Hello,

We load refrigerated lorries for slaughterhouses, and our own workshop builds and maintains the equipment that we place with them. Today two people carry each beef or pork half from the plant's overhead rail to the rail in the lorry. We want a floor-mounted manipulator arm on a column, so that one operator can take a half by its hook, carry it across and hang it up again. We would build 60 a year.

It must handle 300 kg anywhere within its reach, which should be at least 2.6 m from the column's centre. Hooks hang between 0.9 and 2.4 m above the floor, and the lift over that height may take 8 seconds at most. The column must cover at least 280°. Pushing a full load sideways should need no more than 150 N at the grip. When parked, everything must lie within 1.5 m of the column's centre.

Our sites have four M16 floor studs on a 320 mm square, and room for a floor plate 450 mm square. The supply is 380 V three-phase from a 16 A five-pin IEC 60309 connector, with 2.5 kW available. Our installation plan allows 132 kg for the arm.

The halls are cold and are hosed down daily with detergent. Count on 200 lifts a day, 250 days a year, for ten years. If the power fails or someone presses the emergency stop, the load must stay where it is, and we must be able to let it down without power.

Our fitters work alone on site, so wear parts should be catalogue items. This is a middle-priced product: cost matters, but not at the expense of hygiene or safety.

Regards

# The design

## What 300 kg at full reach does

The load weighs 2,943 N. A hook must rise over its rail before it hangs, and the arm must drop to leave it, so I take 820 to 2,680 mm at the hook's seat, not just 0.9 to 2.4 m. The reach comes to 30 + 1,200 + 264 + 1,270 + 200 = 2,964 mm with level links.

- Column: 2.94 kN × 2.96 m, plus 0.7 kN m from the arm's own weight, is 9.4 kN m of tilting.
- Floor: with the load over a corner, one stud pulls about 9.4 / 0.452 = 21 kN.
- Duty: 200 × 250 × 10 = 500,000 lifts.

## Keeping the upright axes upright

| Choice | Taken | Alternative, and why it loses |
|---|---|---|
| Lift | two parallel links | One pivoted boom tilts 17° for a 1.5 m rise at 2.6 m. A hinge on it leans too, and the load runs downhill with 850 N. |
| | | A carriage on a mast needs a mast about 2.4 m high and guides in the wash water, with rollers at 7.7 kN m / 0.4 m = 19 kN. |
| Sideways | pushed by hand | Motors add three drives to keep dry, for a load that rolling bearings should let one person push. |
| Column bearing | slewing ring | A post in two bearings fills the pedestal, so the power pack needs its own washproof housing. |
| Lift drive | hydraulic cylinder | An electric screw for 25 kN puts motor and brake in the open head, and needs a hand release. |

The links are 1,200 mm long, with pins 200 mm apart, and move from 48° below level to 53° above. The upper link pulls hardest at the top: 5.27 kN m / (0.2 m × cos 53°) = 44 kN. Links of 1,000 mm would need ±68° for the same height, and the pull would reach 72 kN.

## One closed link, one open link

With the boom swung sideways, 4.4 kN m of twist enters the links. The main link is a closed box, 120 mm wide. Its smallest cell is where the belly steps up over the cylinder rod: 4.4 kN m / (2 × 14,800 mm² × 2 mm) = 74 MPa.

The upper link is an open hood that cannot take that twist, so its elbow hub floats 4.5 mm each way on its pin. Its skirts come within about 4 mm of the main link when level, and overlap it when tilted, which keeps fingers out.

## Lift: force, pressure and speed

With level links the lift needs 3.53 kN m for the load and 0.51 for the arm, together 4.04 kN m. The cylinder's lever is 164.5 mm, so it pushes 24.6 kN. On a 50 mm bore that is 125 bar. The rod pin sits 150 mm along the link and 70 mm below its pin line, and there the pressure stays between about 119 and 129 bar from bottom to top.

The relief valve opens at 155 bar, which gives 5.0 kN m. A 3.7 cm³ pump at 1,420 rpm delivers about 4.9 l/min, so the 257 mm stroke takes 6.2 s. A check valve and a seated lowering valve hold the load. A small accumulator behind an orifice, precharged to 130 bar, takes up surges.

The cylinder stands in the open head and is hosed down with it. A painted barrel would need its paint inspected, and a rod of carbon steel rusts wherever its chrome is damaged. So both are bought in stainless steel 316, the rod chromed, at a higher price. At a peak of 180 bar the barrel's 5 mm wall sees 100 MPa, against a yield of about 205.

## Slewing, boom and spike

The crossed roller ring, 190 × 280 × 28 mm, has a static moment of 24 kN m against 9.4. Its open middle passes hose and cable. Twenty M10 screws in each ring see at most 4 × 9.4 / (20 × 0.206) = 9.1 kN, under a preload of 35 kN. A lug through the ring meets a tongue of the top plate after 160° either way.

The boom turns on two 32008 tapered roller bearings, 147 mm between middles, with about 30 kN on each. Its box is 165 mm deep at the axis and 87 mm at the tip. The root is thickened by two 6 mm straps: 4.3 kN m / 73 cm³ = 59 MPa. Further out the highest value is about 102 MPa, where the inner liners end.

The spike is 35 mm bar: 2,943 N × 172 mm / 4,170 mm³ = 121 MPa at the hub. Its shaft runs in two needle bearings with 9 kN on each.

## Making sixty a year

No press dies or moulds pay at this volume, so sheet, bar and welding do nearly everything.

| Pieces | Material | Process | What it asks of the shape |
|---|---|---|---|
| Pedestal, head, links, elbow, boom | 304 sheet and plate, mostly 2 to 8 mm | laser, fold, TIG weld | open halves, closed after hubs and doublers are in |
| Base, top plate, head floor | 304, 15 to 20 mm | laser, mill | ring seats cut after welding |
| Hubs, bosses, barrel, sleeve | 304 | turn | bores finished after welding |
| Pins, swivel shaft | stainless 420 | turn, harden, grind | plain ground journals |
| Spike | 304 bar | turn, bend, grind | one bend |
| Service cover | 304, 0.8 mm | laser, fold | shallow tray |
| Damper block, mounting plate | aluminium 6061, 5052 | mill; laser | – |
| Head pin caps; cover gasket | phosphor bronze; foam | turn; cut | – |

Bought: slewing ring, bearings, bushes, seals, cylinder, power pack, accumulator, rotary union, enclosures and switchgear.

## Hose and cable through a turning column

The hose crosses the slew axis in a rotary union, then runs in a free loop to the rocking cylinder. The control cable goes through the ring, up the head's rear wall and through the main link to the emergency stop under the elbow. From there it loops round the boom's axis, and a coiled lead crosses to the grip.

## Assembly and service

The ring is screwed to the pedestal through the service opening, and the head to the ring through its window. Cylinder and main link go in together through that window, then come upper link, elbow, boom and spike. The power pack stands on three feet, slides in on two runners and is bolted from outside. It comes out the same way.

The knob that lowers a load without power is behind the service cover, where four screws would have to come out first. So the cover has a 60 mm hole in front of the knob, which ends 33 mm behind the cover's face. A rubber cap with a grip seals the hole and is pulled out by hand.

## Check against the brief

| Target | Verdict |
|---|---|
| 300 kg | Lift: met, about 370 kg at the relief valve and the worst height, less friction. Structure: missed under a 25% overload, with 244 MPa against a yield of 210; otherwise to be tested |
| Reach 2.6 m | Met, 2.64 m with the hook at 0.9 m, 2.75 m at 2.4 m, 2.96 m with level links |
| Hooks 0.9 to 2.4 m | Met, 0.82 to 2.68 m |
| Lift in 8 s | Met, 6.2 s for the full height |
| 280° | Met, 320° |
| 150 N push | To be tested; friction in the ring and its seal decides, and each degree that a sloping floor or flexing links tilt an upright axis adds up to about 70 N |
| Parked within 1.5 m | Met, 1.29 m with the spike turned outward |
| Studs; floor plate 450 mm | Size: met, 320 mm pitch and 390 mm square. Strength: open; can the buyer's floor hold 21 kN at each stud? |
| 380 V, 16 A connector, 2.5 kW | Met; 155 bar × 4.9 l/min is 1.27 kW in the oil, about 1.9 kW from the supply |
| 132 kg | Missed, about 152 kg, and more with brakes, lower handle and any thickened welds; can the buyer's plan allow it? |
| Cold, daily washing; hygiene | To be tested, also whether the open head and the inside of the hood wash clean |
| 500,000 lifts | To be tested; the boom's root weld is estimated at 900,000, but no life is worked out yet for the liners' ends, at 102 MPa against the root's 59 |
| Load stays; lowers without power | Height: met, by seated valves, and a hand knob lowers the load. Sideways: missed, since only friction holds the arm; the upright axes need spring-applied brakes with a hand release |
| One operator | Missed at full height, where the raise button is 2.43 m up; otherwise to be tested |
| Fitter alone; catalogue wear parts | Working alone: missed by hand, since the finished arm of about 152 kg is lowered over the studs; it needs a hoist and a lifting point, which isn't in the model yet. Other work: to be tested. Bushes, bearings and seals: met, with a puller. Pins, swivel shaft, spike and cover gasket: missed, the workshop makes them. Would the buyer accept stocked spares? |
| Middle price; 60 a year | Not costed; prices of bought parts and the workshop's hours for 60 arms have to be worked out |

Weak spots, and what must change:

- The extra 20 kg is in walls that carry the load. Even so, local stress in the main link and the elbow's lower eyes is estimated at 195 MPa, against a yield of 210. A 25% overload would leave a small set. Both need duplex 1.4462, yield 460 against 1.25 × 195 = 244 MPa; it costs more and needs wider bends than 304. Those bends have to be worked out together with the hood, since they round the main link's top edges further and open the gap that keeps fingers out.
- Fatigue of the other welds is unproven, and duplex doesn't improve it. They must be calculated, the boom's liner ends first, and thickened where they fall short, and a prototype must take up and set down 300 kg well past 500,000 times, with the boom straight and sideways.
- Only friction holds the arm sideways. How strong the brakes must be, and where they fit and stay dry, has to be worked out.
- With the hook at 2.4 m the raise button is 2.15 m up, and at full height 2.43 m, where the operator needs a step. A lower, folding handle with both buttons and a second emergency stop must be reachable from the floor; its length has to be worked out.

The model below has none of this yet. Brakes, duplex, weld proof, lower handle and lifting point must come before its release.

design.py (build123d, millimetres) builds the pieces and their assembly, and ends with product, the parts list, where each made piece names the folder of its shop programs. Its other words: bodies: what moves as one, the first standing still; joins: how the copies of a body hold; joints: a tree, each at 0 in the pose drawn; holds_by: the pair that keeps a setting, or hand, or load; stops: copies that meet at the end of a range; loops: pins that close a linkage; cables: drawn only; order: each copy with the way it comes from, and how far; show: about six seconds of the product at work; stands: false if it is held, hung or bolted down; mounted: what a wall, door or bench holds; bends: pressed aside as the other moves; carries: the load of its use; yearly: how many are made in a year; spec: the ratings, loads, sizes and flows of such a product; drives: what moves each axis; tools: tool points with their payload; tolerances: datums, sizes and fits that matter, by piece. Part 1 of 4:

FILE: design.py
"""Hydraulic carcass loading arm, 300 kg: pedestal, slewing head, parallel lift links, swinging boom, spike and grip."""

import math

from build123d import *


def sin(degrees):
    return math.sin(math.radians(degrees))


def cos(degrees):
    return math.cos(math.radians(degrees))


def tan(degrees):
    return math.tan(math.radians(degrees))


# ---------------------------------------------------------------- axes
PAYLOAD = 300  # kg
HOOK_LOW, HOOK_HIGH, HOOK_SPEED = 820, 2680, 300
SLEW_RANGE, SWING_RANGE, SWIVEL_RANGE = 320, 260, 130
OVERTRAVEL = 2  # the links are free this far past both ends of the lift, 3.4 mm of stroke, so the piston is always the stop
DROOP = 45  # parked, the links point this far below level
FOLD = SWING_RANGE / 2  # and the boom lies on its stop
PIN_Y, PIN_Z, PIN_SPACING = -30, 1450, 200  # the lower link pin in the head
LINK = 1200
KNUCKLE = 264  # link pins to the boom's axis
BOOM = 1270
HOOK_SEAT = 200  # swivel axis to where the meat hook hangs

# ---------------------------------------------------------------- shop allowances
WELD_GAP = 0.2
PLAY = 0.04  # comes off pins and journals
LEAD_IN = 0.8
CLEAR = {3: 3.4, 4: 4.5, 5: 5.5, 6: 6.6, 8: 9, 10: 11, 12: 12.5, 16: 16.5}

# ---------------------------------------------------------------- pedestal
BASE, BASE_T = 390, 15
BASE_OPENING, BASE_OPENING_R = 280, 30
BASE_POCKET, BASE_POCKET_X, BASE_POCKET_R, BASE_SKIN = (45, 240), 168.5, 10, 2.5  # from below, between the anchors
ANCHOR_PITCH, ANCHOR_HOLE, ANCHOR_L = 320, 18, 37
PEDESTAL, PEDESTAL_TOP = 290, 842
WALL, DRAIN_W, DRAIN_H = 2.5, 20, 6
PEDESTAL_H, PEDESTAL_IN = PEDESTAL_TOP - BASE_T, PEDESTAL / 2 - WALL
HEEL_W, HEEL_H, HEEL_TOE, HEEL_T = 40, 60, 8, 6  # spread the anchors' pull up the walls
DOOR_W, DOOR_SILL, DOOR_TOP, DOOR_R, LINTEL_T = 246, 220, 740, 12, 2  # the power pack slides out through it
LINTEL_DROP = 4  # under the top plate, to clear the washers of the ring's screws
DOOR_TOP_W, DOOR_TOP_R = 230, 25  # it narrows beside the motor, where the jambs carry most
DOOR_H, DOOR_Z = DOOR_TOP - DOOR_SILL, (DOOR_TOP + DOOR_SILL) / 2
COVER_W, COVER_H, COVER_D, COVER_T, COVER_Z = 280, 560, 18, 0.8, 485
COVER_SCREW_PITCH, COVER_SCREW_OUT = 520, 12
RELEASE_D = 60  # a capped hole in front of the lowering valve's knob, for thumb and fingers
BLOCK = (18, 12, 20)
GASKET_T, GASKET_SQUEEZE = 6, 2
PACK_BOLT_PITCH, PACK_BOLT_Z = 130, 340
EARTH_X, EARTH_Z = -65, 108
TOP_T, TOP_HOLE, RING_RECESS = 20, 242, 4
TOP_RIM_D, TOP_CORNER_T = 300, 6  # outside this circle the corners are thinned from below

# Crossed roller slewing ring 190 x 280 x 28 and its stop
RING_BORE, RING_D, RING_H = 190, 280, 28
RING_INNER_D, RING_OUTER_BORE, RING_GROOVE = 233, 237, 6
RING_INNER_PCD, RING_OUTER_PCD, RING_SCREWS = 206, 264, 20
RING_SEAT, RING_SPIGOT, RING_THREAD = RING_D + 0.2, RING_BORE - 0.2, 20
DOWEL_D, DOWEL_L, DOWEL_OUT = 6, 16, 5
SKIRT_T, NIPPLE_THREAD = 1.5, 7
RING_STEP = 360 / RING_SCREWS
RING_Z = PEDESTAL_TOP - RING_RECESS
STOP_ORBIT, STOP_LUG, STOP_LUG_L = 72, 30, 61
TONGUE_DROP, TONGUE_ROOT = RING_RECESS + 1, 42
BUFFER_D, BUFFER_L, BUFFER_OUT = 20, 8, 2
STOP_WEDGE = 180 - SLEW_RANGE / 2

# ---------------------------------------------------------------- head
HEAD, HEAD_H, WINDOW, SILL_H = 240, 956, 150, 34
HEAD_WALL, CAP_T, SILL_T = 2, 1, 6
CAP_NOTCH = 12  # the window runs on into the cap, to clear the raised hood
LIP_T, LIP_FULL, LIP_TOP_W = 5, 70, 10
HEAD_IN = HEAD / 2 - HEAD_WALL
FLOOR_T, FLOOR_SPIGOT, FLOOR_LAND, FLOOR_LAND_D, FLOOR_HOLE = 15, 2, 2, 228, 130
FLOOR_COVER_D, FLOOR_COVER_T, FLOOR_CABLE_X, HEAD_DRAIN_X = 138, 2, -40, 90
FLOOR_TIE_PITCH = 206  # a hole in each corner ties the floor down for milling, and drains it
FLOOR_Z = RING_Z + RING_H
FLOOR_TOP = FLOOR_Z + FLOOR_T - FLOOR_SPIGOT
HEAD_Z = FLOOR_Z + FLOOR_LAND
CHEEK_X, CHEEK_H, CHEEK_T, CHEEK_WINDOW = 76, 280, 3, 110
CHEEK_Z = PIN_Z + PIN_SPACING / 2 - CHEEK_H / 2
FOOT_Y, FOOT_Z = 91, 935  # the cylinder's lower pin
LUG_T, LUG_R, LUG_BROW, LUG_X = 6, 24, 13, 27  # they stand between the ring's screws
LUG_RIB = [(23, 31), (5, 250)]  # depth from the rear wall and height; it clears the barrel
CABLE_EYE, CABLE_EYE_AT = 28, (-48, 1180)

# ---------------------------------------------------------------- link joints: flanged bushes ISO 3547
PIN_D, FOOT_PIN_D, PIN_THREAD = 30, 25, 18
PIN_FLOAT = 1  # a pin is this much longer than its weldment is wide, so that its screws tighten on the pin alone
KEEPER_W, KEEPER_T, KEEPER_END, KEEPER_SLOT = 20, 4, 25, 3
FOOT_FLAT, ROD_FLAT, ROD_FLAT_L = 8, 14, 12  # from the axis, and length
FOOT_WAIST_D, FOOT_WAIST_L, FOOT_WAIST_Z = 15, 58, 67  # outside the lugs it carries nothing
FOOT_SPAN = HEAD - 0.4  # the foot pin's left end stops short of its cap
HUB_D, HUB_BORE, HUB_L = 44, 34, 144
HUB_WAIST_D, HUB_WAIST_L, WAIST_RAMP = 38, 88, 6
NOSE_HUB_L = 140  # leaves room for the elbow's lugs
FLOATING_HUB_L = 132  # slides on its pin when the main link twists, so that the open hood only pulls
BUSH_L, BUSH_FLANGE_D, BUSH_FLANGE = 26, 42, 2
BOSS_D, BOSS_COLLAR, BOSS_WAIST_D, BOSS_SPIGOT = 44, 10, 38, 36
BOSS_X, ELBOW_LUG_X = (length / 2 + BUSH_FLANGE + 0.5 for length in (HUB_L, NOSE_HUB_L))
PIN_CAP_D, PIN_CAP_T = 40, 6

# ---------------------------------------------------------------- links: x along the link from its head pin, z up
UPPER_W, UPPER_T, UPPER_TOP, UPPER_END = 130, 2, 30, 30
SKIRT_ROOT, SKIRT_TIP, SKIRT_CUT = 112, 89, 65
DOUBLER, DOUBLER_T = [(-29, 8), (-11, 26), (20, 26), (110, 12), (110, -20), (10, -38), (-29, -12)], 3  # round each hub
ROOT_DOUBLER_T, WAIST_FROM, WAIST_TO = 5, 35, 232  # it reaches down past the belly, which is narrower there
ROOT_DOUBLER = [(-28, -36), (WAIST_FROM, -36), (WAIST_FROM, -50), (125, -101), (185, -98), (WAIST_TO, -62), (WAIST_TO, -40), (190, -26), (80, -12), (45, 30), (25, 70), (-28, 70)]
NOSE_DOUBLER, NOSE_DOUBLER_T = [(27, 14), (-40, 70), (-52, 70), (-65, 30), (-65, -41), (-6, -38), (27, -14)], 6
KINK_DOUBLER_L, COLLAR_D, COLLAR_T = 70, 40, 3  # on the belly's kink, and round its cable hole
HOOD_DOUBLER_W, HOOD_DOUBLER_TAIL = 50, (110, 24)  # slim, to pass over the main link
MAIN_W, MAIN_T, BELLY_T = 120, 2.5, 2
MAIN_END = 32
NOSE_BACK, NOSE_LIP = 59, 18  # the nose leans back to clear the elbow's face
MAIN_TOP, MAIN_TOP_SLOPE = 87, 1  # at no height does more than 5 open between it and the hood's skirts, so no finger gets in
MAIN_DEPTH, MAIN_TAPER = 114, 0.06
TAIL_DROP, TAIL_FROM, TAIL_TO = 47, 20, 118  # the sides are cut away under the head's hub
ROD_S, ROD_DROP = 150, 70  # the cylinder's upper pin; here a load needs the same pressure at every height
ROD_BOSS_D, ROD_BOSS_X = 44, 16
POCKET = [(-MAIN_END, -41), (185, -41)]  # the roof over the rod
POCKET_END = 480
CABLE_IN, CABLE_OUT, GROMMET_HOLE = (-30, 58), LINK - 35, 16

# ---------------------------------------------------------------- cylinder 50/30, bought
BORE, ROD_D, BARREL_OD = 50, 30, 60
FOOT_EYE_D, FOOT_EYE_W, ROD_EYE_D, ROD_EYE_W = 40, 2 * LUG_X - 2, 52, 2 * ROD_BOSS_X - 2
BARREL_BASE, BORE_FLOOR, PISTON_L, GLAND_L, PORT_Z, PORT_OUT = 27, 37, 25, 38, 44, 42
G38, G38_PITCH = 16.66, 1.337  # pipe thread G3/8
UNION_D, UNION_THREAD, ADAPTOR_STUB, HOSE_END_L = 16, 9, 19, 38  # 24 degree cone M16 x 1.5, ISO 8434-1
BURST_VALVE_L, ELBOW_END_H, ELBOW_END_L, ELBOW_END_R = 30, 32, 45, 14
STUD_L, STUD_COLLAR, SPINDLE_D, SPINDLE_END = 26, 8, 14, -55  # the hose's swivel: z from the floor cover's underside
RACE_D, RACE_TOP, RACE_FOOT = 20, -14, -24
SWIVEL_BODY_D, SWIVEL_DROP, SWIVEL_STUB = 26, 74, 25  # its outlet lies under the stop lug's path
SUPPLY_BEARING, JUMPER_BEARING, HOSE_BEND = 45, -60, 50  # where the two hoses leave it, from the right toward the rear
WORK_BAR, RELIEF_BAR, PEAK_BAR = 145, 155, 180  # the rated load needs 118 to 128 bar at rest
PRECHARGE_BAR = 130  # above that, so the damper takes only surges and holds no oil at rest

# ---------------------------------------------------------------- elbow: x forward from the link pins
ELBOW_W, ELBOW_H, FACE_X, FACE_T = 166, 256, 46, 4
ELBOW_CHEEK_T, ELBOW_CHEEK_BACK = 2.5, 28
ELBOW_LUG_T, ELBOW_LUG_R, ELBOW_LUG_ROOT = ELBOW_W / 2 - ELBOW_CHEEK_T - ELBOW_LUG_X, 26, 45  # inside the cheeks
FORK_X = FACE_X + FACE_T
FORK_W, FORK_T, FORK_GAP = 80, 12, 185
UPPER_FORK_T = 15  # its eye is the thinner, since the pin's collar passes through it
WEB_T, WEB_FLARE, WEB_STOP, GUSSET_T = 4, 19, 50, 8  # the boom meets the web this far from its axis
KNUCKLE_PIN_D, KNUCKLE_HEAD_D, KNUCKLE_HEAD_T, KNUCKLE_HOLLOW = 40, 54, 6, (30, 188)
KNUCKLE_CAP_T, KNUCKLE_SCREW_R, KNUCKLE_THREAD = 10, 12, 19
KNUCKLE_GAP = 1  # under the pin's head and over the cap, so that the screws clamp the bearings' stack
CONE_SPACER_D, CONE_SPACER_T = 45, 2
TAPER_D, TAPER_T, TAPER_CUP = 68, 19, 14.5  # tapered roller bearing 32008
SEAL_BORE, SEAL_T = 48, 8  # shaft seal 48 x 68 x 8
BARREL_D, BARREL_BORE, BARREL_L = 80, 62, 182
BARREL_RELIEF_D, BARREL_RELIEF_L = 74, 118
SEAT_D = TAPER_D - 0.05  # the cups turn under the load, so they are pressed in
SEAT_Z = BARREL_L / 2 - SEAL_T - TAPER_T
SPACER_L = FORK_GAP / 2 - SEAT_Z - TAPER_T
STOP_BOX, STOP_BOX_H, STOP_LID_H, STOP_BOX_X, STOP_BOX_SCREWS, STOP_LID_SCREWS = 65, 45, 14, 158, 34, 52
STOP_GLAND_Z = 24

# ---------------------------------------------------------------- boom: x along it, z from the barrel's middle
BOOM_W, BOOM_T = 46, 2
BOOM_ROOT, BOOM_TIP = (-78, 87), (36, 123)  # underside and top
BOOM_RIB_T, LINER_W, LINER_L, LINER_POINT = 3, 38, 900, 500
STRAP_T, STRAP_L, TOP_STRAP_FULL, BOTTOM_STRAP_FULL = 6, 290, 80, 175  # full width so far, then a taper
ROOT_FLANGE = 2 * BOOM_T + STRAP_T  # half, liner and strap together
BOOM_CABLE_IN, BOOM_CABLE_OUT = 158, BOOM - 150
SLEEVE_D, SLEEVE_L, SLEEVE_Z = 56, 99, 29.5

# ---------------------------------------------------------------- spike and grip: z from the underside of the spike's hub
SWIVEL_HUB_H, SWIVEL_GAP = 72, 1
SWIVEL_D, NEEDLE_D, NEEDLE_L = 35, 42, 20  # needle bearing HK 3520
NEEDLE_SEAT_D = NEEDLE_D - 0.02  # the middle of 42 N6, which alone sizes and holds a drawn cup
THRUST_D, THRUST_CAGE, THRUST_WASHER = 52, 2, 1  # needle thrust bearing AXK 3552 between washers AS 3552
SLEEVE_BORE, SLEEVE_MOUTH, NEEDLE_SEAT, COLLAR_L = SWIVEL_D + 1, THRUST_D + 0.2, NEEDLE_L + 1, 7
SWIVEL_COLLAR_D = SLEEVE_MOUTH - 0.6  # it stays clear of the mouth when the load tilts the shaft
SHOULDER_R, UNDERCUT, THRUST_RING_T = 2.5, 0.2, 3  # the journal's root, and the ring that clears it
THRUST_TOP = -COLLAR_L - THRUST_RING_T
THRUST_Z = THRUST_TOP - THRUST_CAGE - 2 * THRUST_WASHER
JOURNAL_D, JOURNAL_L = SWIVEL_D - PLAY / 2, SLEEVE_L + SWIVEL_GAP
STEM_D, STEM_END, SPIGOT_D, SPIGOT_L = 26, -130, 20, 40
CROSS_PIN_D, STOP_PIN_X, STOP_PIN_L, CAM_R, CAM_W, CAM_Z = 8, 14, 45, 9.7, 9, -71  # the swivel's stop
CAM_FILLET = 3  # its groove lies in the hardened zone, where a sharp corner would crack
O_GROOVE_D, O_GROOVE_W, O_GROOVE_Z = 48, 3.3, -4  # for an O-ring 48 x 2.5
SPIKE_D, SPIKE_Z = 35, 37
SHANK_D, SPIKE_FROM, SPIKE_PIN_X, SPIKE_PIN_L = SPIKE_D - 0.1, -18, -5, 55  # a slip fit in the hub
SPIKE_SHANK, SPIKE_KNEE, SPIKE_NECK_D, SPIKE_BEND_R, SPIKE_RISE = 110, 209, 20, 30, 33
SPIKE_TIP_L, SPIKE_TIP_D, SPIKE_TIP_EDGE = 60, 7, 1.5
GRIP_W, GRIP_H, GRIP_T, GRIP_NOSE, GRIP_KINK, GRIP_SLOPE, GRIP_COPE = 30, 45, 2, 19, 57, 14, 8
GRIP_Z = STEM_END - GRIP_H / 2
GRIP_HUB = (2 * GRIP_NOSE, 25, 40)
GRIP_PIN_Z = STEM_END - GRIP_T - GRIP_HUB[2] / 2
GRIP_CABLE_X, GRIP_CABLE_HOLE = -14, 8
HANDLE_D, HANDLE_T, HANDLE_L, HANDLE_X, HANDLE_TOP = 38, 1.5, 182, -157, -145
ARM_L = (-HANDLE_X - GRIP_KINK) / cos(GRIP_SLOPE)
BUTTON_DROPS, BUTTON_BOSS_D, BUTTON_BOSS_L, BUTTON_BOSS_X = (70, 152), 22, 10, 14
HANDLE_CABLE_DROP = 28
GUARD_D, GUARD_R, GUARD_X, GUARD_LEAN, GUARD_DROP, GUARD_SLOPE, GUARD_Z = 8, 14, 14, 10, 33, 44, -319

# ---------------------------------------------------------------- power pack: from the manifold's middle
PACK_Y, PACK_Z = -48, 380
MANIFOLD, MANIFOLD_H, PACK_MOUNT_PITCH, P_PORT_X = 120, 56, 82, -38
RELIEF_Y, LOWERING_Y, RETURN_X, RETURN_L = 30, -30, 44, 105
FLOW_D, FLOW_DEPTH, FLOW_INLET_X, RELIEF_RETURN_Z = 14, 24, 31, -18
NECK_D, NECK_H, NECK_BEAD, TANK_NECK_D, ADAPTER_H = 112, 14, 0.6, 118, 42
MOTOR_Z, MOTOR_D, MOTOR_L = MANIFOLD_H / 2 + ADAPTER_H, 176, 280  # IEC 90, B14 face
MOTOR_FLANGE_T = 10
MOTOR_HOLES = [(115 / 2 * cos(a), 115 / 2 * sin(a)) for a in range(45, 360, 90)]
FLANGE_HOLES, PUMP_HOLES = [(0, -47), (0, 47)], [(-21, 26), (21, -26)]
PUMP_TOP, PUMP_L, SUCTION_Y = -MANIFOLD_H / 2 - NECK_H, 78, -22
CAVITY, CAVITY_PITCH = 19.05, 1.588  # cartridge valves, 3/4-16 UNF
COIL_L, VALVE_PLUG_H, VALVE_STEM_L = 42, 25, 62
TANK, TANK_AT, FILLER_AT = (230, 170, 105), (20, 0, -102.5), (112, 60)
FILLER_Z = TANK_AT[2] + TANK[2] / 2 + 8
BRACKET_W, BRACKET_T, BRACKET_R, BRACKET_TOP, BRACKET_STEP, BRACKET_FOOT = 150, 3, 5, 16, -25, DOOR_SILL - PACK_Z
BRACKET_DEPTH, BRACKET_ARCH = PEDESTAL_IN + PACK_Y - MANIFOLD / 2, (90, 105)
LEG_T, LEG_KNEE, LEG_FOOT = 3, 36, (12, 42)  # the foot's two ends, from the damper block's middle
REST_W, REST_H, REST_T, REAR_REST_Y, PACK_SHIFT = 45, 15, 2, 105, 32  # shifted so far back, the pack passes the door with 10 to spare on each side
DAMPER, DAMPER_L, DAMPER_SCREW, DAMPER_BORE, ORIFICE = 50, 54, 16, 8, 2
ACCUMULATOR_AT, HOSE_AT, PORT_DEPTH = 34, 40, 14
FACE_SEAL_D, FACE_SEAL_DEPTH = 14, 1.5  # for an O-ring 10 x 2

# ---------------------------------------------------------------- control box: x to the front, y up, z out of the wall
BOX_W, BOX_H, BOX_D, BOX_WALL, BOX_Z = 220, 300, 80, 3, 625
LID_D, LID_RIM, LID_CROWN_H, LID_SCREWS = 40, 10, 256, (196, 276)
BOX_SCREWS = [(x, y) for x in (-78, 78) for y in (-86, 118)]
BOX_GLANDS = [(79, 16), (48, 16), (22, 12), (-25, 12)]  # motor, control, valve, earth
GLAND_Y, INLET_Z = -118, 45
PANEL, PANEL_Y, PANEL_T, PANEL_Z = (184, 224), 16, 2, 10
RAIL_L, RAIL_YS, RAIL_SCREW_PITCH, RAIL_H = 184, (72, -42), 150, 7.5  # top-hat rail 35 x 7.5, EN 60715
RAIL_TOP = PANEL_Z + PANEL_T + RAIL_H
ISOLATOR_X, BREAKER_X, LINE_CONTACTOR_X, CONTACTOR_X = -69, -23, 23, 69
TRANSFORMER_X, FUSE_X, RELAY_X, TERMINALS_X = -56, 7, 37, 70
ISOLATOR_H, ISOLATOR_SHAFT, ISOLATOR_STUB = 58, 6, 10
KNOB_D, KNOB_HOLE, KNOB_HUB, KNOB_DEPTH, BEZEL_H = 44, 22, 17, 14, 6

# ---------------------------------------------------------------- what follows from the sizes
ELBOW_Y, ELBOW_Z = PIN_Y - LINK * cos(DROOP), PIN_Z + PIN_SPACING / 2 - LINK * sin(DROOP)
SWIVEL_Z = SLEEVE_Z + JOURNAL_L
HOOK_PARKED = ELBOW_Z + SWIVEL_Z + SPIKE_Z
LIFT_LOW, LIFT_HIGH = (math.degrees(math.asin((h - HOOK_PARKED) / LINK - sin(DROOP))) for h in (HOOK_LOW, HOOK_HIGH))


def ram(lift):
    """From the cylinder's foot pin to its rod pin, with the links this far above level."""
    return Vector(0, PIN_Y - ROD_S * cos(lift) - ROD_DROP * sin(lift) - FOOT_Y, PIN_Z + ROD_S * sin(lift) - ROD_DROP * cos(lift) - FOOT_Z)


RAM_SHUT, RAM_PARKED, RAM_OPEN = (ram(a).length for a in (LIFT_LOW, -DROOP, LIFT_HIGH))
RAM_LEAN = math.degrees(math.atan2(-ram(-DROOP).Y, ram(-DROOP).Z))
LEVER = abs(ram(0).normalized().cross(Vector(0, PIN_Y - FOOT_Y, PIN_Z - FOOT_Z)).X)  # with level links


def main_bottom(s):
    return -MAIN_DEPTH + MAIN_TAPER * s


def main_top(s):
    return MAIN_TOP + s * tan(MAIN_TOP_SLOPE)


def web_flank(x):
    return WEB_NOSE_Y + (WEB_NOSE - x) * tan(WEB_FLARE)


def boom_bottom(x):
    return BOOM_ROOT[0] + (BOOM_TIP[0] - BOOM_ROOT[0]) * x / BOOM


def boom_top(x):
    return BOOM_ROOT[1] + (BOOM_TIP[1] - BOOM_ROOT[1]) * x / BOOM


BOOM_BELLY = math.degrees(math.atan2(BOOM_TIP[0] - BOOM_ROOT[0], BOOM))
BOOM_BACK = math.degrees(math.atan2(BOOM_TIP[1] - BOOM_ROOT[1], BOOM))
MAIN_BELLY = math.degrees(math.atan(MAIN_TAPER))
NOSE = [(LINK - 5, main_bottom(LINK - 5)), (LINK + MAIN_END, -15), (LINK + MAIN_END, 16), (LINK - NOSE_BACK, main_top(LINK) - NOSE_LIP)]
WEB_REACH = BOOM_W / 2 + 2 * WEB_T  # from the folded boom's middle to the centre of the web's bend
WEB_NOSE = KNUCKLE + WEB_STOP * cos(FOLD) - WEB_REACH * sin(FOLD) + 2 * WEB_T
WEB_NOSE_Y = WEB_STOP * sin(FOLD) + WEB_REACH * cos(FOLD) + 2 * WEB_T * tan(45 - WEB_FLARE / 2)
CAM_CORNER = SWIVEL_RANGE / 2 + math.degrees(math.acos((2 * STOP_PIN_X - CROSS_PIN_D) / JOURNAL_D))  # meets the stop pin at the range's end
CAM_SWEEP = CAM_CORNER - math.degrees(math.acos(2 * CAM_R / JOURNAL_D))
RING_OUTER_HOLES, RING_INNER_HOLES = ([(pcd / 2 * cos((k + 0.5) * RING_STEP), pcd / 2 * sin((k + 0.5) * RING_STEP)) for k in range(RING_SCREWS)] for pcd in (RING_OUTER_PCD, RING_INNER_PCD))
OUTER_DOWEL, INNER_DOWEL = (-RING_OUTER_PCD / 2, 0), (-RING_INNER_PCD / 2, 0)
BUFFER_Z = PEDESTAL_TOP - TOP_T + BUFFER_D / 2 - 1 - FLOOR_TOP  # on the stop lug, level with the tongue
KNUCKLE_END = KNUCKLE_GAP - UPPER_FORK_T - FORK_GAP - FORK_T
KNUCKLE_HOLES = [(KNUCKLE_SCREW_R * cos(a), KNUCKLE_SCREW_R * sin(a)) for a in range(0, 360, 120)]
ROD_BOSS_L = MAIN_W / 2 - ROD_BOSS_X
MAIN_IN = MAIN_W / 2 - MAIN_T
KINK = Vector(POCKET_END, main_bottom(POCKET_END))
ROOF_WAY, BELLY_WAY = (KINK - Vector(POCKET[1])).normalized(), Vector(1, MAIN_TAPER).normalized()
DAMPER_HOLES = [(-DAMPER_SCREW, -DAMPER_SCREW), (DAMPER_SCREW, DAMPER_SCREW)]
RELEASE_AT = (PACK_Y + LOWERING_Y, PACK_Z - COVER_Z)  # on the service cover
RAIL_HOLES = [(side * RAIL_SCREW_PITCH / 2, y) for y in RAIL_YS for side in (-1, 1)]
GUARD_KNEE = (GUARD_X + GUARD_DROP * tan(GUARD_LEAN), STEM_END - GRIP_H - GUARD_DROP)
GUARD_PATH = [(GUARD_X, STEM_END - GRIP_H - GUARD_D / 2 * sin(GUARD_LEAN)), GUARD_KNEE,
              (GUARD_KNEE[0] - (GUARD_KNEE[1] - GUARD_Z) / tan(GUARD_SLOPE), GUARD_Z), (HANDLE_X + HANDLE_D / 2, GUARD_Z)]
SPIKE_SETBACK = SPIKE_BEND_R * tan(SPIKE_RISE / 2)
STANDING = (Align.CENTER, Align.CENTER, Align.MIN)
HANGING = (Align.CENTER, Align.CENTER, Align.MAX)


# ================================================================ sketches that several pieces share
def corner(sketch, point):
    return sketch.vertices().sort_by_distance((*point[:2], 0))[0]


def half_section(*points):
    """The half section of a turned piece, through (radius, z) or (radius, z, chamfer)."""
    outline = []
    for before, here, after in zip(points[-1:] + points[:-1], points, points[1:] + points[:1]):
        at = Vector(here[:2])
        outline += [at + (Vector(other[:2]) - at).normalized() * here[2] for other in (before, after)] if len(here) > 2 else [at]
    with BuildSketch(Plane.XZ) as section:
        Polygon(*outline, align=None)
    return section.sketch


def ring_section(bore, d, length, inner=0.3, outer=0.3):
    """The half section of a ring that stands on z = 0, with its edges broken."""
    return half_section((bore / 2, 0, inner), (d / 2, 0, outer), (d / 2, length, outer), (bore / 2, length, inner))


def folded_section(plane, path, t, r):
    """The section of a sheet that is folded along path with inside radius r; the metal lies on the left."""
    ways = [(Vector(b) - Vector(a)).normalized() for a, b in zip(path, path[1:])]
    lefts = [Vector(-w.Y, w.X) for w in ways]
    far = [tuple(Vector(p) + (a + b) * (t / (1 + a.dot(b))))[:2] for p, a, b in zip(path, lefts[:1] + lefts, lefts + lefts[-1:])]
    with BuildSketch(plane) as section:
        Polygon(*path, *far[::-1], align=None)
        for k in range(1, len(path) - 1):
            outside, inside = (path[k], far[k]) if ways[k - 1].cross(ways[k]).Z > 0 else (far[k], path[k])
            fillet(corner(section, outside), r + t)
            fillet(corner(section, inside), r)
    return section.sketch


def tube_section(plane, w, h, wall, r):
    with BuildSketch(plane) as section:
        RectangleRounded(w, h, r)
        if r > wall:
            RectangleRounded(w - 2 * wall, h - 2 * wall, r - wall, mode=Mode.SUBTRACT)
        else:
            Rectangle(w - 2 * wall, h - 2 * wall, mode=Mode.SUBTRACT)
    return section.sketch


def hexagon(across_flats, z=0):
    with BuildSketch(Plane.XY.offset(z)) as flats:
        RegularPolygon(across_flats / 2, 6, major_radius=False)
    return flats.sketch


def rod(d, start, end):
    """A round body, or a drilling, from one point to another."""
    way = Vector(end) - Vector(start)
    return Solid.make_cylinder(d / 2, way.length, Plane(start, z_dir=way))


# ================================================================ pedestal
def make_base_plate():
    """Only its corners carry the anchors' pull, so its sides are hollowed from below."""
    with BuildPart() as plate:
        with BuildSketch():
            RectangleRounded(BASE, BASE, 6)
            RectangleRounded(BASE_OPENING, BASE_OPENING, BASE_OPENING_R, mode=Mode.SUBTRACT)
            with GridLocations(ANCHOR_PITCH, ANCHOR_PITCH, 2, 2):
                Circle(ANCHOR_HOLE / 2, mode=Mode.SUBTRACT)
        extrude(amount=BASE_T)
        with BuildSketch(), PolarLocations(BASE_POCKET_X, 4):
            RectangleRounded(*BASE_POCKET, BASE_POCKET_R)
        extrude(amount=BASE_T - BASE_SKIN, mode=Mode.SUBTRACT)
    return plate.part


def make_pedestal_front():
    """The front wall and the wall with the service opening."""
    h = PEDESTAL / 2
    with BuildPart() as shell:
        extrude(folded_section(Plane.XY, [(-h, -h), (h, -h), (h, PEDESTAL_IN)], WALL, WALL), PEDESTAL_H)
        with BuildSketch(Plane.YZ.offset(h)) as door:
            sill, top = DOOR_SILL - BASE_T, DOOR_TOP - BASE_T
            Polygon((-DOOR_W / 2, sill), (DOOR_W / 2, sill), (DOOR_TOP_W / 2, top), (-DOOR_TOP_W / 2, top), align=None)
            fillet(door.vertices().group_by(Axis.Y)[0], DOOR_R)
            fillet(door.vertices().group_by(Axis.Y)[-1], DOOR_TOP_R)
        extrude(amount=-WALL, mode=Mode.SUBTRACT)
        with BuildSketch(Plane.XZ.offset(h)):
            with Locations((0, PACK_BOLT_Z - BASE_T)), GridLocations(PACK_BOLT_PITCH, 0, 2, 1):
                Circle(CLEAR[8] / 2)
            with Locations((EARTH_X, EARTH_Z - BASE_T)):
                Circle(CLEAR[6] / 2)
        extrude(amount=-WALL, mode=Mode.SUBTRACT)
    return shell.part


def make_pedestal_back():
    """The rear wall and the wall that carries the control box."""
    h = PEDESTAL / 2
    with BuildPart() as shell:
        extrude(folded_section(Plane.XY, [(h, h), (-h, h), (-h, -PEDESTAL_IN)], WALL, WALL), PEDESTAL_H)
        with BuildSketch(Plane((-h, 0, BOX_Z - BASE_T), (0, -1, 0), (-1, 0, 0))):
            with Locations(*BOX_SCREWS):
                Circle(CLEAR[6] / 2)
            for x, d in BOX_GLANDS:
                with Locations((x, GLAND_Y)):
                    Circle(CLEAR[d] / 2)
        extrude(amount=-WALL, mode=Mode.SUBTRACT)
        with BuildSketch(Plane.XZ.offset(-h)):
            SlotOverall(DRAIN_W, 2 * DRAIN_H)
        extrude(amount=WALL, mode=Mode.SUBTRACT)
    return shell.part


def make_pedestal_heel():
    """Two stand in each corner; x runs from the corner along the wall."""
    with BuildPart() as heel:
        with BuildSketch():
            Polygon((0, 0), (HEEL_W, 0), (HEEL_W, HEEL_TOE), (HEEL_T, HEEL_H), (0, HEEL_H), align=None)
        extrude(amount=HEEL_T / 2, both=True)
    return heel.part


def make_door_lintel():
    """Doubles the wall between the service opening and the top plate."""
    with BuildPart() as lintel:
        Box(2 * (PEDESTAL_IN - WALL), PEDESTAL_TOP - TOP_T - LINTEL_DROP - DOOR_TOP - WALL, LINTEL_T, align=(Align.CENTER, Align.MAX, Align.MAX))
    return lintel.part


def cut_top_plate():
    """A tongue reaches in under the slewing ring, and the stop lug meets either flank of it squarely."""
    h = STOP_LUG / 2
    flank = [(r * sin(STOP_WEDGE) - h * cos(STOP_WEDGE), r * cos(STOP_WEDGE) + h * sin(STOP_WEDGE)) for r in (STOP_ORBIT - h, STOP_ORBIT + h + 4)]
    half = [*flank, (TONGUE_ROOT, TOP_HOLE / 2)]
    with BuildSketch() as opening:
        Circle(TOP_HOLE / 2)
        Polygon(*half, *[(-x, y) for x, y in half[::-1]], align=None, mode=Mode.SUBTRACT)
        fillet(opening.vertices().filter_by(lambda v: v.Y > 0), 4)
    with BuildPart() as plate:
        with BuildSketch():
            RectangleRounded(2 * PEDESTAL_IN - WELD_GAP, 2 * PEDESTAL_IN - WELD_GAP, WALL)
        extrude(amount=-TOP_T)
        extrude(opening.sketch, -TOP_T, mode=Mode.SUBTRACT)
    return plate.part


def make_top_plate():
    """The slewing ring's outer ring lies in its recess."""
    with BuildPart() as plate:
        add(cut_top_plate())
        revolve(half_section((0, -TONGUE_DROP), (TOP_HOLE / 2, -TONGUE_DROP), (TOP_HOLE / 2, -RING_RECESS), (RING_SEAT / 2, -RING_RECESS),
                             (RING_SEAT / 2, -LEAD_IN), (RING_SEAT / 2 + LEAD_IN, 0), (0, 0)), mode=Mode.SUBTRACT)
        with BuildSketch(Plane.XY.offset(-TOP_T)):
            Rectangle(2 * TOP_RIM_D, 2 * TOP_RIM_D)
            Circle(TOP_RIM_D / 2, mode=Mode.SUBTRACT)
        extrude(amount=TOP_T - TOP_CORNER_T, mode=Mode.SUBTRACT)
        with Locations(*RING_OUTER_HOLES):
            Hole(CLEAR[10] / 2)
        with Locations(OUTER_DOWEL):
            Hole(DOWEL_D / 2)
    return plate.part


def make_pack_rest():
    """One of two runners across the pedestal, level with the door's sill. The power pack's feet slide in on them, and stay on them."""
    with BuildPart() as rest:
        extrude(folded_section(Plane.YZ, [(REST_W, -REST_H), (REST_W, 0), (0, 0)], REST_T, REST_T), PEDESTAL_IN - WELD_GAP / 2, both=True)
        chamfer(rest.edges().filter_by(Axis.Z).group_by(Axis.Y)[0], WALL)
    return rest.part


def make_service_cover():
    """A tray: its face on z = 0, its four flanges below. The corners' reliefs are welded shut and dressed"""
    relief = 2 * COVER_T + 1
    with BuildPart() as tray:
        for plane, across, along in ((Plane.XZ, COVER_W, COVER_H), (Plane.YZ, COVER_H, COVER_W)):
            path = [(across / 2, -COVER_D), (across / 2, 0), (-across / 2, 0), (-across / 2, -COVER_D)]
            extrude(folded_section(plane, path, COVER_T, COVER_T), along / 2 - relief, both=True)
        with BuildSketch(Plane.YZ), Locations((0, COVER_SCREW_OUT - GASKET_T + GASKET_SQUEEZE - COVER_D)), GridLocations(COVER_SCREW_PITCH, 0, 2, 1):
            Circle(CLEAR[5] / 2)
        extrude(amount=COVER_W, both=True, mode=Mode.SUBTRACT)
        with Locations(RELEASE_AT):
            Hole(RELEASE_D / 2)
    return tray.part


def make_cover_block():
    with BuildPart() as block:
        Box(*BLOCK, align=(Align.MIN, Align.CENTER, Align.CENTER))
        add(rod(5, (COVER_SCREW_OUT, -BLOCK[1], 0), (COVER_SCREW_OUT, BLOCK[1], 0)), mode=Mode.SUBTRACT)
    return block.part


def make_cover_gasket():
    with BuildPart() as gasket:
        with BuildSketch():
            RectangleRounded(2 * PEDESTAL_IN, COVER_H + 8, 4)
            with Locations((0, DOOR_Z - COVER_Z)):
                RectangleRounded(DOOR_W + 8, DOOR_H + 8, DOOR_R, mode=Mode.SUBTRACT)
            with GridLocations(0, COVER_SCREW_PITCH, 1, 2):
                RectangleRounded(COVER_W - 2 * COVER_T, BLOCK[2] + 4, 2, mode=Mode.SUBTRACT)
        extrude(amount=GASKET_T)
    return gasket.part


# ================================================================ head
def make_head_floor():
    """Its land stands on the slewing ring at z = 0, and its spigot enters the ring."""
    top, spigot = FLOOR_T - FLOOR_SPIGOT, RING_SPIGOT / 2
    with BuildPart() as floor:
        with BuildSketch(Plane.XY.offset(FLOOR_LAND)):
            RectangleRounded(2 * HEAD_IN - WELD_GAP, 2 * HEAD_IN - WELD_GAP, HEAD_WALL)
        extrude(amount=top - FLOOR_LAND)
        revolve(half_section((0, -FLOOR_SPIGOT), (spigot, -FLOOR_SPIGOT, 0.5), (spigot, 0), (FLOOR_LAND_D / 2, 0), (FLOOR_LAND_D / 2, FLOOR_LAND), (0, FLOOR_LAND)))
        Hole(FLOOR_HOLE / 2)
        with Locations(*RING_INNER_HOLES):
            Hole(CLEAR[10] / 2)
        with Locations(INNER_DOWEL):
            Hole(DOWEL_D / 2)
        with GridLocations(FLOOR_TIE_PITCH, FLOOR_TIE_PITCH, 2, 2):
            Hole(CLEAR[6] / 2)
        with Locations((0, -STOP_ORBIT)):
            Box(STOP_LUG + WELD_GAP, STOP_LUG + WELD_GAP, 2 * FLOOR_T, mode=Mode.SUBTRACT)
    return floor.part


def make_floor_cover():
    """Welded tight over the floor's opening, so that wash water stays out of the pedestal. The hose's swivel is locked in its middle."""
    with BuildPart() as cover:
        with BuildSketch():
            Circle(FLOOR_COVER_D / 2)
            Circle(CLEAR[UNION_D] / 2, mode=Mode.SUBTRACT)
            with Locations((FLOOR_CABLE_X, 0)):
                Circle(GROMMET_HOLE / 2, mode=Mode.SUBTRACT)
        extrude(amount=FLOOR_COVER_T)
    return cover.part


def make_stop_lug():
    """Square bar, welded into the floor's notch; it hangs through the slewing ring, with a buffer sunk in each flank."""
    with BuildPart() as lug:
        Box(STOP_LUG, STOP_LUG, STOP_LUG_L, align=HANGING)
        with Locations(*[Plane((side * STOP_LUG / 2, 0, BUFFER_Z), z_dir=(side, 0, 0)) for side in (1, -1)]):
            Hole(BUFFER_D / 2, BUFFER_L - BUFFER_OUT)
    return lug.part


def head_side():
    """Half the front with its window, the side wall and half the rear wall. A slot in that wall drains the floor."""
    h = HEAD / 2
    with BuildPart() as side:
        extrude(folded_section(Plane.XY, [(0, -h), (h, -h), (h, h), (0, h)], HEAD_WALL, HEAD_WALL), HEAD_H)
        with BuildSketch(Plane.XZ.offset(h)), Locations((0, FLOOR_TOP + SILL_H - HEAD_Z)):
            RectangleRounded(WINDOW, HEAD_H, 6, align=(Align.CENTER, Align.MIN))
        extrude(amount=-HEAD_WALL, mode=Mode.SUBTRACT)
        with BuildSketch(Plane.XZ.offset(-h)), Locations((HEAD_DRAIN_X, FLOOR_TOP - 1 - HEAD_Z)):
            SlotOverall(DRAIN_W, DRAIN_H, align=(Align.CENTER, Align.MIN))
        extrude(amount=HEAD_WALL, mode=Mode.SUBTRACT)
        with BuildSketch(Plane.YZ.offset(h)), Locations((PIN_Y, PIN_Z - HEAD_Z), (PIN_Y, PIN_Z + PIN_SPACING - HEAD_Z)):
            Circle(BOSS_SPIGOT / 2 + WELD_GAP)
        extrude(amount=-HEAD_WALL, mode=Mode.SUBTRACT)
    return side.part


def make_head_side_right():
    with BuildPart() as side:
        add(head_side())
        with BuildSketch(Plane.YZ.offset(HEAD / 2)), Locations((FOOT_Y, FOOT_Z - HEAD_Z)):
            Circle((FOOT_PIN_D + 1) / 2)
        extrude(amount=-HEAD_WALL, mode=Mode.SUBTRACT)
    return side.part


def make_head_side_left():
    """Its hole for the foot pin has two flats, which keep that pin from turning."""
    with BuildPart() as side:
        add(head_side())
        mirror(about=Plane.YZ, mode=Mode.REPLACE)
        with BuildSketch(Plane.YZ.offset(-HEAD / 2)), Locations((FOOT_Y, FOOT_Z - HEAD_Z)):
            Circle((FOOT_PIN_D + 1) / 2)
            Rectangle(2 * FOOT_PIN_D, 2 * FOOT_FLAT + 0.8, mode=Mode.INTERSECT)
        extrude(amount=HEAD_WALL, mode=Mode.SUBTRACT)
    return side.part


def make_head_cheek():
    """A channel that boxes in the side wall round both link pins."""
    reach, h = HEAD_IN - CHEEK_X, CHEEK_H / 2
    with BuildPart() as cheek:
        extrude(folded_section(Plane.XZ, [(reach, h), (0, h), (0, -h), (reach, -h)], CHEEK_T, 4), HEAD_IN - WELD_GAP / 2, both=True)
        chamfer(cheek.edges().filter_by(Axis.Z).group_by(Axis.X)[-1], 4)
        with BuildSketch(Plane.YZ):
            with Locations((PIN_Y, 0)), GridLocations(0, PIN_SPACING, 1, 2):
                Circle(BOSS_D / 2 + WELD_GAP / 2)
            with Locations((-PIN_Y, 0)):
                Circle(CHEEK_WINDOW / 2)
        extrude(amount=CHEEK_T, mode=Mode.SUBTRACT)
    return cheek.part


def make_lip_doubler():
    """Behind the window's lip, from the floor to the cheek; x runs from the window's edge. It is widest at the sill, where the lip is pressed hardest."""
    wide, high = HEAD_IN - HEAD_WALL - WINDOW / 2, CHEEK_Z - FLOOR_TOP
    with BuildPart() as doubler:
        with BuildSketch():
            Polygon((0, 0), (wide, 0), (wide, LIP_FULL), (LIP_TOP_W, high), (0, high), align=None)
        extrude(amount=LIP_T / 2, both=True)
    return doubler.part


def make_head_sill():
    """Stands on the floor behind the front, and ties the window's lips together."""
    with BuildPart() as sill:
        Box(WINDOW, SILL_H, SILL_T, align=(Align.CENTER, Align.MIN, Align.MAX))
    return sill.part


def make_head_cap():
    with BuildPart() as cap:
        with BuildSketch():
            RectangleRounded(HEAD, HEAD, 2 * HEAD_WALL)
            with Locations((0, -HEAD / 2)):
                RectangleRounded(WINDOW, 2 * CAP_NOTCH, 4, mode=Mode.SUBTRACT)
        extrude(amount=CAP_T)
    return cap.part


def make_head_boss():
    """Its collar stands in the cheek; its spigot passes the wall and ends flush at z = 0."""
    bore, collar, waist, spigot, end = PIN_D / 2, BOSS_D / 2, BOSS_WAIST_D / 2, BOSS_SPIGOT / 2, BOSS_X - HEAD / 2
    with BuildPart() as boss:
        revolve(half_section((bore, end, LEAD_IN), (collar, end, 0.5), (collar, end + BOSS_COLLAR), (waist, end + BOSS_COLLAR + WAIST_RAMP), (waist, -HEAD_WALL),
                             (spigot, -HEAD_WALL), (spigot, 0, 0.3), (bore, 0, LEAD_IN)))
    return boss.part


def make_cylinder_lug():
    """Round the foot pin, with a rib up the rear wall; x is to that wall, y up."""
    back, down = HEAD_IN - FOOT_Y, FOOT_Z - FLOOR_TOP
    rib = [(back - depth, up) for depth, up in LUG_RIB]
    with BuildPart() as lug:
        with BuildSketch() as outline:
            Polygon((-LUG_R, -down), (back, -down), (back, rib[-1][1]), *rib[::-1], (-LUG_R, LUG_BROW), align=None)
            fillet(corner(outline, (-LUG_R, LUG_BROW)), LUG_R)
            fillet(corner(outline, rib[0]), 10)
            chamfer(corner(outline, (back, -down)), 4)
            Circle(FOOT_PIN_D / 2, mode=Mode.SUBTRACT)
        extrude(amount=LUG_T)
    return lug.part


def make_cable_eye():
    """Keeps the control cable on the rear wall, clear of the rod."""
    with BuildPart() as eye:
        with BuildSketch():
            Circle(CABLE_EYE / 2)
            Rectangle(CABLE_EYE, CABLE_EYE / 2, align=(Align.CENTER, Align.MIN))
            Circle(GROMMET_HOLE / 2, mode=Mode.SUBTRACT)
        extrude(amount=-BELLY_T)
    return eye.part


# ================================================================ pins
def turned_pin(d, width, slot=0):
    """A ground pin, tapped M8 at both ends. Its +z end lies flush with the weldment; the other stands out."""
    r, top, end = (d - PLAY) / 2, width / 2, -width / 2 - PIN_FLOAT - slot
    low, high = end + slot + PIN_THREAD, top - PIN_THREAD
    with BuildPart() as pin:
        revolve(half_section((4, end), (r, end, 1), (r, top, 1), (4, top), (4, high), (0, high), (0, low), (4, low)))
    return pin.part


def link_pin(width):
    """The keeper lies in a slot across its left end."""
    with BuildPart() as pin:
        add(turned_pin(PIN_D, width, KEEPER_SLOT))
        with Locations((0, 0, -width / 2 - PIN_FLOAT)):
            Box(PIN_D, KEEPER_W + WELD_GAP, KEEPER_SLOT, align=HANGING, mode=Mode.SUBTRACT)
    return pin.part


def make_head_pin():
    return link_pin(HEAD)


def make_elbow_pin():
    return link_pin(ELBOW_W)


def make_foot_pin():
    """Two flats on its left end lie in the head's wall, and the cap clamps that wall against their shoulders."""
    with BuildPart() as pin:
        add(turned_pin(FOOT_PIN_D, FOOT_SPAN))
        r, waist, h = (FOOT_PIN_D - PLAY) / 2, FOOT_WAIST_D / 2, FOOT_WAIST_L / 2
        for z in (FOOT_WAIST_Z, -FOOT_WAIST_Z):
            revolve(half_section((r, z - h), (FOOT_PIN_D, z), (r, z + h), (waist, z + h - WAIST_RAMP), (waist, z - h + WAIST_RAMP)), mode=Mode.SUBTRACT)
        with Locations((0, 0, HEAD_IN)), GridLocations(2 * FOOT_FLAT + FOOT_PIN_D, 0, 2, 1):
            Box(FOOT_PIN_D, FOOT_PIN_D, HEAD_WALL, align=STANDING, mode=Mode.SUBTRACT)
    return pin.part


def make_rod_pin():
    """A cap at each end keeps it in, and set screws on its two flats keep it from turning."""
    with BuildPart() as pin:
        add(turned_pin(PIN_D, MAIN_W))
        with Locations(*[(ROD_FLAT, 0, side * (ROD_BOSS_X + ROD_BOSS_L / 2)) for side in (1, -1)]):
            Box(PIN_D, PIN_D, ROD_FLAT_L, align=(Align.MIN, Align.CENTER, Align.CENTER), mode=Mode.SUBTRACT)
    return pin.part


def make_pin_keeper():
    """Flat bar across the left ends of two link pins: it keeps both from turning and from sliding out."""
    with BuildPart() as keeper:
        Box(PIN_SPACING + 2 * KEEPER_END, KEEPER_W, KEEPER_T, align=STANDING)
        with GridLocations(PIN_SPACING, 0, 2, 1):
            Hole(CLEAR[8] / 2)
    return keeper.part


def cap_section(d, t, screw):
    """An end washer, countersunk for ISO 10642."""
    head, hole = 2.24 * screw / 2, (screw + 0.5) / 2
    return half_section((hole, 0), (d / 2, 0, 0.3), (d / 2, t, 1.5), (head, t), (hole, t - head + hole))


def make_pin_cap():
    with BuildPart() as cap:
        revolve(cap_section(PIN_CAP_D, PIN_CAP_T, 8))
    return cap.part


def make_head_pin_cap():
    return make_pin_cap()


# ================================================================ links
def hub_section(length):
    bore, r, waist, h, w = HUB_BORE / 2, HUB_D / 2, HUB_WAIST_D / 2, length / 2, HUB_WAIST_L / 2
    return half_section((bore, -h, LEAD_IN), (r, -h, 0.3), (r, -w), (waist, WAIST_RAMP - w), (waist, w - WAIST_RAMP), (r, w), (r, h, 0.3), (bore, h, LEAD_IN))


def make_link_hub():
    with BuildPart() as hub:
        revolve(hub_section(HUB_L))
    return hub.part


def make_nose_hub():
    with BuildPart() as hub:
        revolve(hub_section(NOSE_HUB_L))
    return hub.part


def make_floating_hub():
    with BuildPart() as hub:
        revolve(hub_section(FLOATING_HUB_L))
    return hub.part

def make_upper_link():
    """A hood whose skirts overlap the main link; it carries only pull, and the closed main link takes the twist. Its top stops short over the head's hub."""
    w, back, end = UPPER_W / 2, DOUBLER[1][0], LINK + UPPER_END
    with BuildPart() as link:
        path = [(w, -SKIRT_ROOT - 1), (w, UPPER_TOP), (-w, UPPER_TOP), (-w, -SKIRT_ROOT - 1)]
        extrude(folded_section(Plane.YZ.offset(-UPPER_END), path, UPPER_T, UPPER_T), end + UPPER_END)
        with BuildSketch(Plane.XZ) as side:
            Polygon((-UPPER_END, -SKIRT_ROOT), (LINK - SKIRT_CUT, -SKIRT_TIP), (end, -12), (end, 2 * UPPER_TOP),
                    (back, 2 * UPPER_TOP), (back, UPPER_TOP - 2 * UPPER_T), (-UPPER_END, DOUBLER[0][1]), align=None)
            fillet(side.vertices().sort_by(Axis.Y)[:3], 10)
            with Locations((0, 0), (LINK, 0)):
                Circle((HUB_D + WELD_GAP) / 2, mode=Mode.SUBTRACT)
            with Locations((-PIN_SPACING * sin(LIFT_LOW - OVERTRAVEL), -PIN_SPACING * cos(LIFT_LOW - OVERTRAVEL))):
                Circle((HUB_D + 1) / 2, mode=Mode.SUBTRACT)  # clears the main link's hub at the bottom of the lift
        extrude(amount=UPPER_W, both=True, mode=Mode.INTERSECT)
    return link.part


def hub_doubler(corners, t, *bosses):
    with BuildPart() as doubler:
        with BuildSketch() as outline:
            Polygon(*corners, align=None)
            fillet(outline.vertices(), 6)
            Circle((HUB_D + WELD_GAP) / 2, mode=Mode.SUBTRACT)
            for at in bosses:
                with Locations(at):
                    Circle((ROD_BOSS_D + WELD_GAP) / 2, mode=Mode.SUBTRACT)
        extrude(amount=t / 2, both=True)
    return doubler.part


def make_link_doubler():
    return hub_doubler(DOUBLER, DOUBLER_T)


def make_root_doubler():
    """Inside the main link, in one piece round the head's hub and the rod's boss."""
    return hub_doubler(ROOT_DOUBLER, ROOT_DOUBLER_T, (ROD_S, -ROD_DROP))


def make_nose_doubler():
    """Inside the main link, round the elbow's hub, where the boom's twist comes in."""
    return hub_doubler(NOSE_DOUBLER, NOSE_DOUBLER_T)


def make_kink_doubler():
    """Under the belly's kink, and welded to both sides."""
    path = [tuple(p)[:2] for p in (KINK + BELLY_WAY * KINK_DOUBLER_L / 2, KINK, KINK - ROOF_WAY * KINK_DOUBLER_L / 2)]
    with BuildPart() as doubler:
        extrude(folded_section(Plane.XZ, path, BELLY_T, 2 * BELLY_T), MAIN_IN - WELD_GAP / 2, both=True)
    return doubler.part


def make_cable_collar():
    """Inside the belly, round its cable hole."""
    with BuildPart() as collar:
        with BuildSketch():
            Circle(COLLAR_D / 2)
            Circle(GROMMET_HOLE / 2, mode=Mode.SUBTRACT)
        extrude(amount=COLLAR_T)
    return collar.part


def make_hood_doubler():
    """Inside the hood, round the floating hub."""
    w, (tail, narrow) = HOOD_DOUBLER_W / 2, HOOD_DOUBLER_TAIL
    with BuildPart() as doubler:
        with BuildSketch() as outline:
            Polygon((0, -w), (w, -w), (tail, -narrow / 2), (tail, narrow / 2), (w, w), (0, w), align=None)
            fillet(outline.vertices().group_by(Axis.X)[-1], 6)
            Circle(w)
            Circle((HUB_D + WELD_GAP) / 2, mode=Mode.SUBTRACT)
        extrude(amount=DOUBLER_T / 2, both=True)
    return doubler.part


def make_main_link_right():
    """One side and half the top of a tapered box; the seam lies under the hood, and belly and nose close the box."""
    w, deep = MAIN_W / 2, MAIN_TOP + MAIN_DEPTH + 20
    start = Plane((-2 * MAIN_END, 0, main_top(-2 * MAIN_END)), (0, 1, 0), (cos(MAIN_TOP_SLOPE), 0, sin(MAIN_TOP_SLOPE)))
    with BuildPart() as half:
        extrude(folded_section(start, [(w, -deep), (w, 0), (0, 0)], MAIN_T, MAIN_T), LINK + 4 * MAIN_END)
        with BuildSketch(Plane.XZ) as side:
            tail = [(-MAIN_END, -TAIL_DROP), (TAIL_FROM, -TAIL_DROP), (TAIL_TO, main_bottom(TAIL_TO))]
            Polygon(*tail, *NOSE, (NOSE[-1][0], 2 * MAIN_TOP), (-MAIN_END, 2 * MAIN_TOP), align=None)
            fillet([corner(side, p) for p in tail[1:]], 30)
            fillet([corner(side, p) for p in (tail[0], *NOSE[:3])], 2 * BELLY_T)
            with Locations((0, 0), (LINK, 0)):
                Circle((HUB_D + WELD_GAP) / 2, mode=Mode.SUBTRACT)
            with Locations((ROD_S, -ROD_DROP)):
                Circle((ROD_BOSS_D + WELD_GAP) / 2, mode=Mode.SUBTRACT)
        extrude(amount=MAIN_W, both=True, mode=Mode.INTERSECT)
    return half.part


def make_main_link_left():
    with BuildPart() as half:
        add(make_main_link_right())
        mirror(about=Plane.XZ, mode=Mode.REPLACE)
    return half.part


def link_strip(path):
    """A folded strip between the main link's sides. Its upper end butts on the top sheet, and is rounded to that sheet's bends."""
    with BuildPart() as strip:
        extrude(folded_section(Plane.XZ, path, BELLY_T, BELLY_T), MAIN_IN - WELD_GAP / 2, both=True)
        fillet(strip.edges().filter_by(Axis.X).group_by(Axis.Z)[-1], MAIN_T)
    return strip.part


def make_link_belly():
    """Closes the main link's tail and underside once the hubs are welded inside, and steps up over the cylinder's rod."""
    with BuildPart() as belly:
        add(link_strip([(-MAIN_END, main_top(-MAIN_END) - MAIN_T), *POCKET, (POCKET_END, main_bottom(POCKET_END)), *NOSE[:2], (LINK + MAIN_END, 0)]))
        end, across = Vector(POCKET[1]) + ROOF_WAY * ((WAIST_TO + 1 - POCKET[1][0]) / ROOF_WAY.X), Vector(-ROOF_WAY.Y, ROOF_WAY.X) * 20
        with BuildSketch(Plane.XZ.offset(MAIN_IN - ROOT_DOUBLER_T / 2), Plane.XZ.offset(ROOT_DOUBLER_T / 2 - MAIN_IN)):
            Polygon((WAIST_FROM - 1, -ROD_DROP), end - across, end + across, (WAIST_FROM - 1, 0), align=None)
        extrude(amount=(ROOT_DOUBLER_T + WELD_GAP) / 2, both=True, mode=Mode.SUBTRACT)
        with Locations(Plane((-MAIN_END, *CABLE_IN), z_dir=(-1, 0, 0)),
                       Plane((CABLE_OUT, 0, main_bottom(CABLE_OUT)), z_dir=(sin(MAIN_BELLY), 0, -cos(MAIN_BELLY)))):
            Hole(GROMMET_HOLE / 2, 2 * BELLY_T)
    return belly.part


def make_link_nose():
    """Runs on from the belly's end to the top sheet, and shuts the box."""
    return link_strip([(LINK + MAIN_END, 0), *NOSE[2:], (LINK - NOSE_BACK, main_top(LINK - NOSE_BACK) - MAIN_T)])


def make_rod_boss():
    """It passes through doubler and side, ends flush, and is welded to both."""
    with BuildPart() as boss:
        revolve(ring_section(PIN_D, ROD_BOSS_D, ROD_BOSS_L, inner=LEAD_IN, outer=0.5))
        add(rod(6, (0, 0, ROD_BOSS_L / 2), (ROD_BOSS_D, 0, ROD_BOSS_L / 2)), mode=Mode.SUBTRACT)
    return boss.part


# ================================================================ elbow
def make_elbow_face():
    with BuildPart() as face:
        with BuildSketch():
            RectangleRounded(ELBOW_W, ELBOW_H, 1)
        extrude(amount=FACE_T)
    return face.part


def make_elbow_cheek():
    with BuildPart() as cheek:
        with BuildSketch():
            with BuildLine():
                Polyline((-ELBOW_CHEEK_BACK, -ELBOW_H / 2), (FACE_X, -ELBOW_H / 2), (FACE_X, ELBOW_H / 2), (-ELBOW_CHEEK_BACK, ELBOW_H / 2))
                CenterArc((-ELBOW_CHEEK_BACK, 0), ELBOW_H / 2, 90, 180)
            make_face()
            with GridLocations(0, PIN_SPACING, 1, 2):
                Circle(PIN_D / 2, mode=Mode.SUBTRACT)
        extrude(amount=ELBOW_CHEEK_T)
    return cheek.part


def make_elbow_lug():
    """Lies on the cheek round a link pin, and stands on the face; y points away from the other pin."""
    r, rim = ELBOW_LUG_R, (ELBOW_H - PIN_SPACING) / 2
    with BuildPart() as lug:
        with BuildSketch() as outline:
            Polygon((-r, -r), (FACE_X, -ELBOW_LUG_ROOT), (FACE_X, rim), (-r, rim), align=None)
            fillet(outline.vertices().group_by(Axis.X)[0], 15)
            Circle(PIN_D / 2, mode=Mode.SUBTRACT)
        extrude(amount=ELBOW_LUG_T / 2, both=True)
    return lug.part


def make_fork_web():
    """A pair closes the fork to a box that flares to the face's edges; the bend stops the boom."""
    root = FORK_X + WEB_T * sin(WEB_FLARE)
    path = [(WEB_NOSE, 0), (WEB_NOSE, WEB_NOSE_Y), (root, web_flank(root))]
    with BuildPart() as web:
        extrude(folded_section(Plane.XY, path, WEB_T, WEB_T), FORK_GAP / 2, both=True)
    return web.part


def make_fork_gusset():
    """Closes the web beside a fork plate: from the corner between that plate and the face."""
    wide = web_flank(FORK_X) - FORK_W / 2
    with BuildPart() as gusset:
        with BuildSketch():
            long = (wide - WEB_T) / tan(WEB_FLARE)
            Polygon((0, 0), (long, 0), (long, WEB_T), (0, wide), align=None)
        extrude(amount=GUSSET_T / 2, both=True)
    return gusset.part


def fork_plate(bore, t):
    """Round the boom's axis, its outer face on z = 0."""
    with BuildPart() as plate:
        with BuildSketch():
            Rectangle(KNUCKLE - FORK_X, FORK_W, align=(Align.MAX, Align.CENTER))
            Circle(FORK_W / 2)
        extrude(amount=-t)
        revolve(half_section((0, -t), (bore / 2, -t), (bore / 2, -0.5), (bore / 2 + 0.5, 0), (0, 0)), mode=Mode.SUBTRACT)
    return plate.part


def make_upper_fork_plate():
    return fork_plate(SEAL_BORE, UPPER_FORK_T)
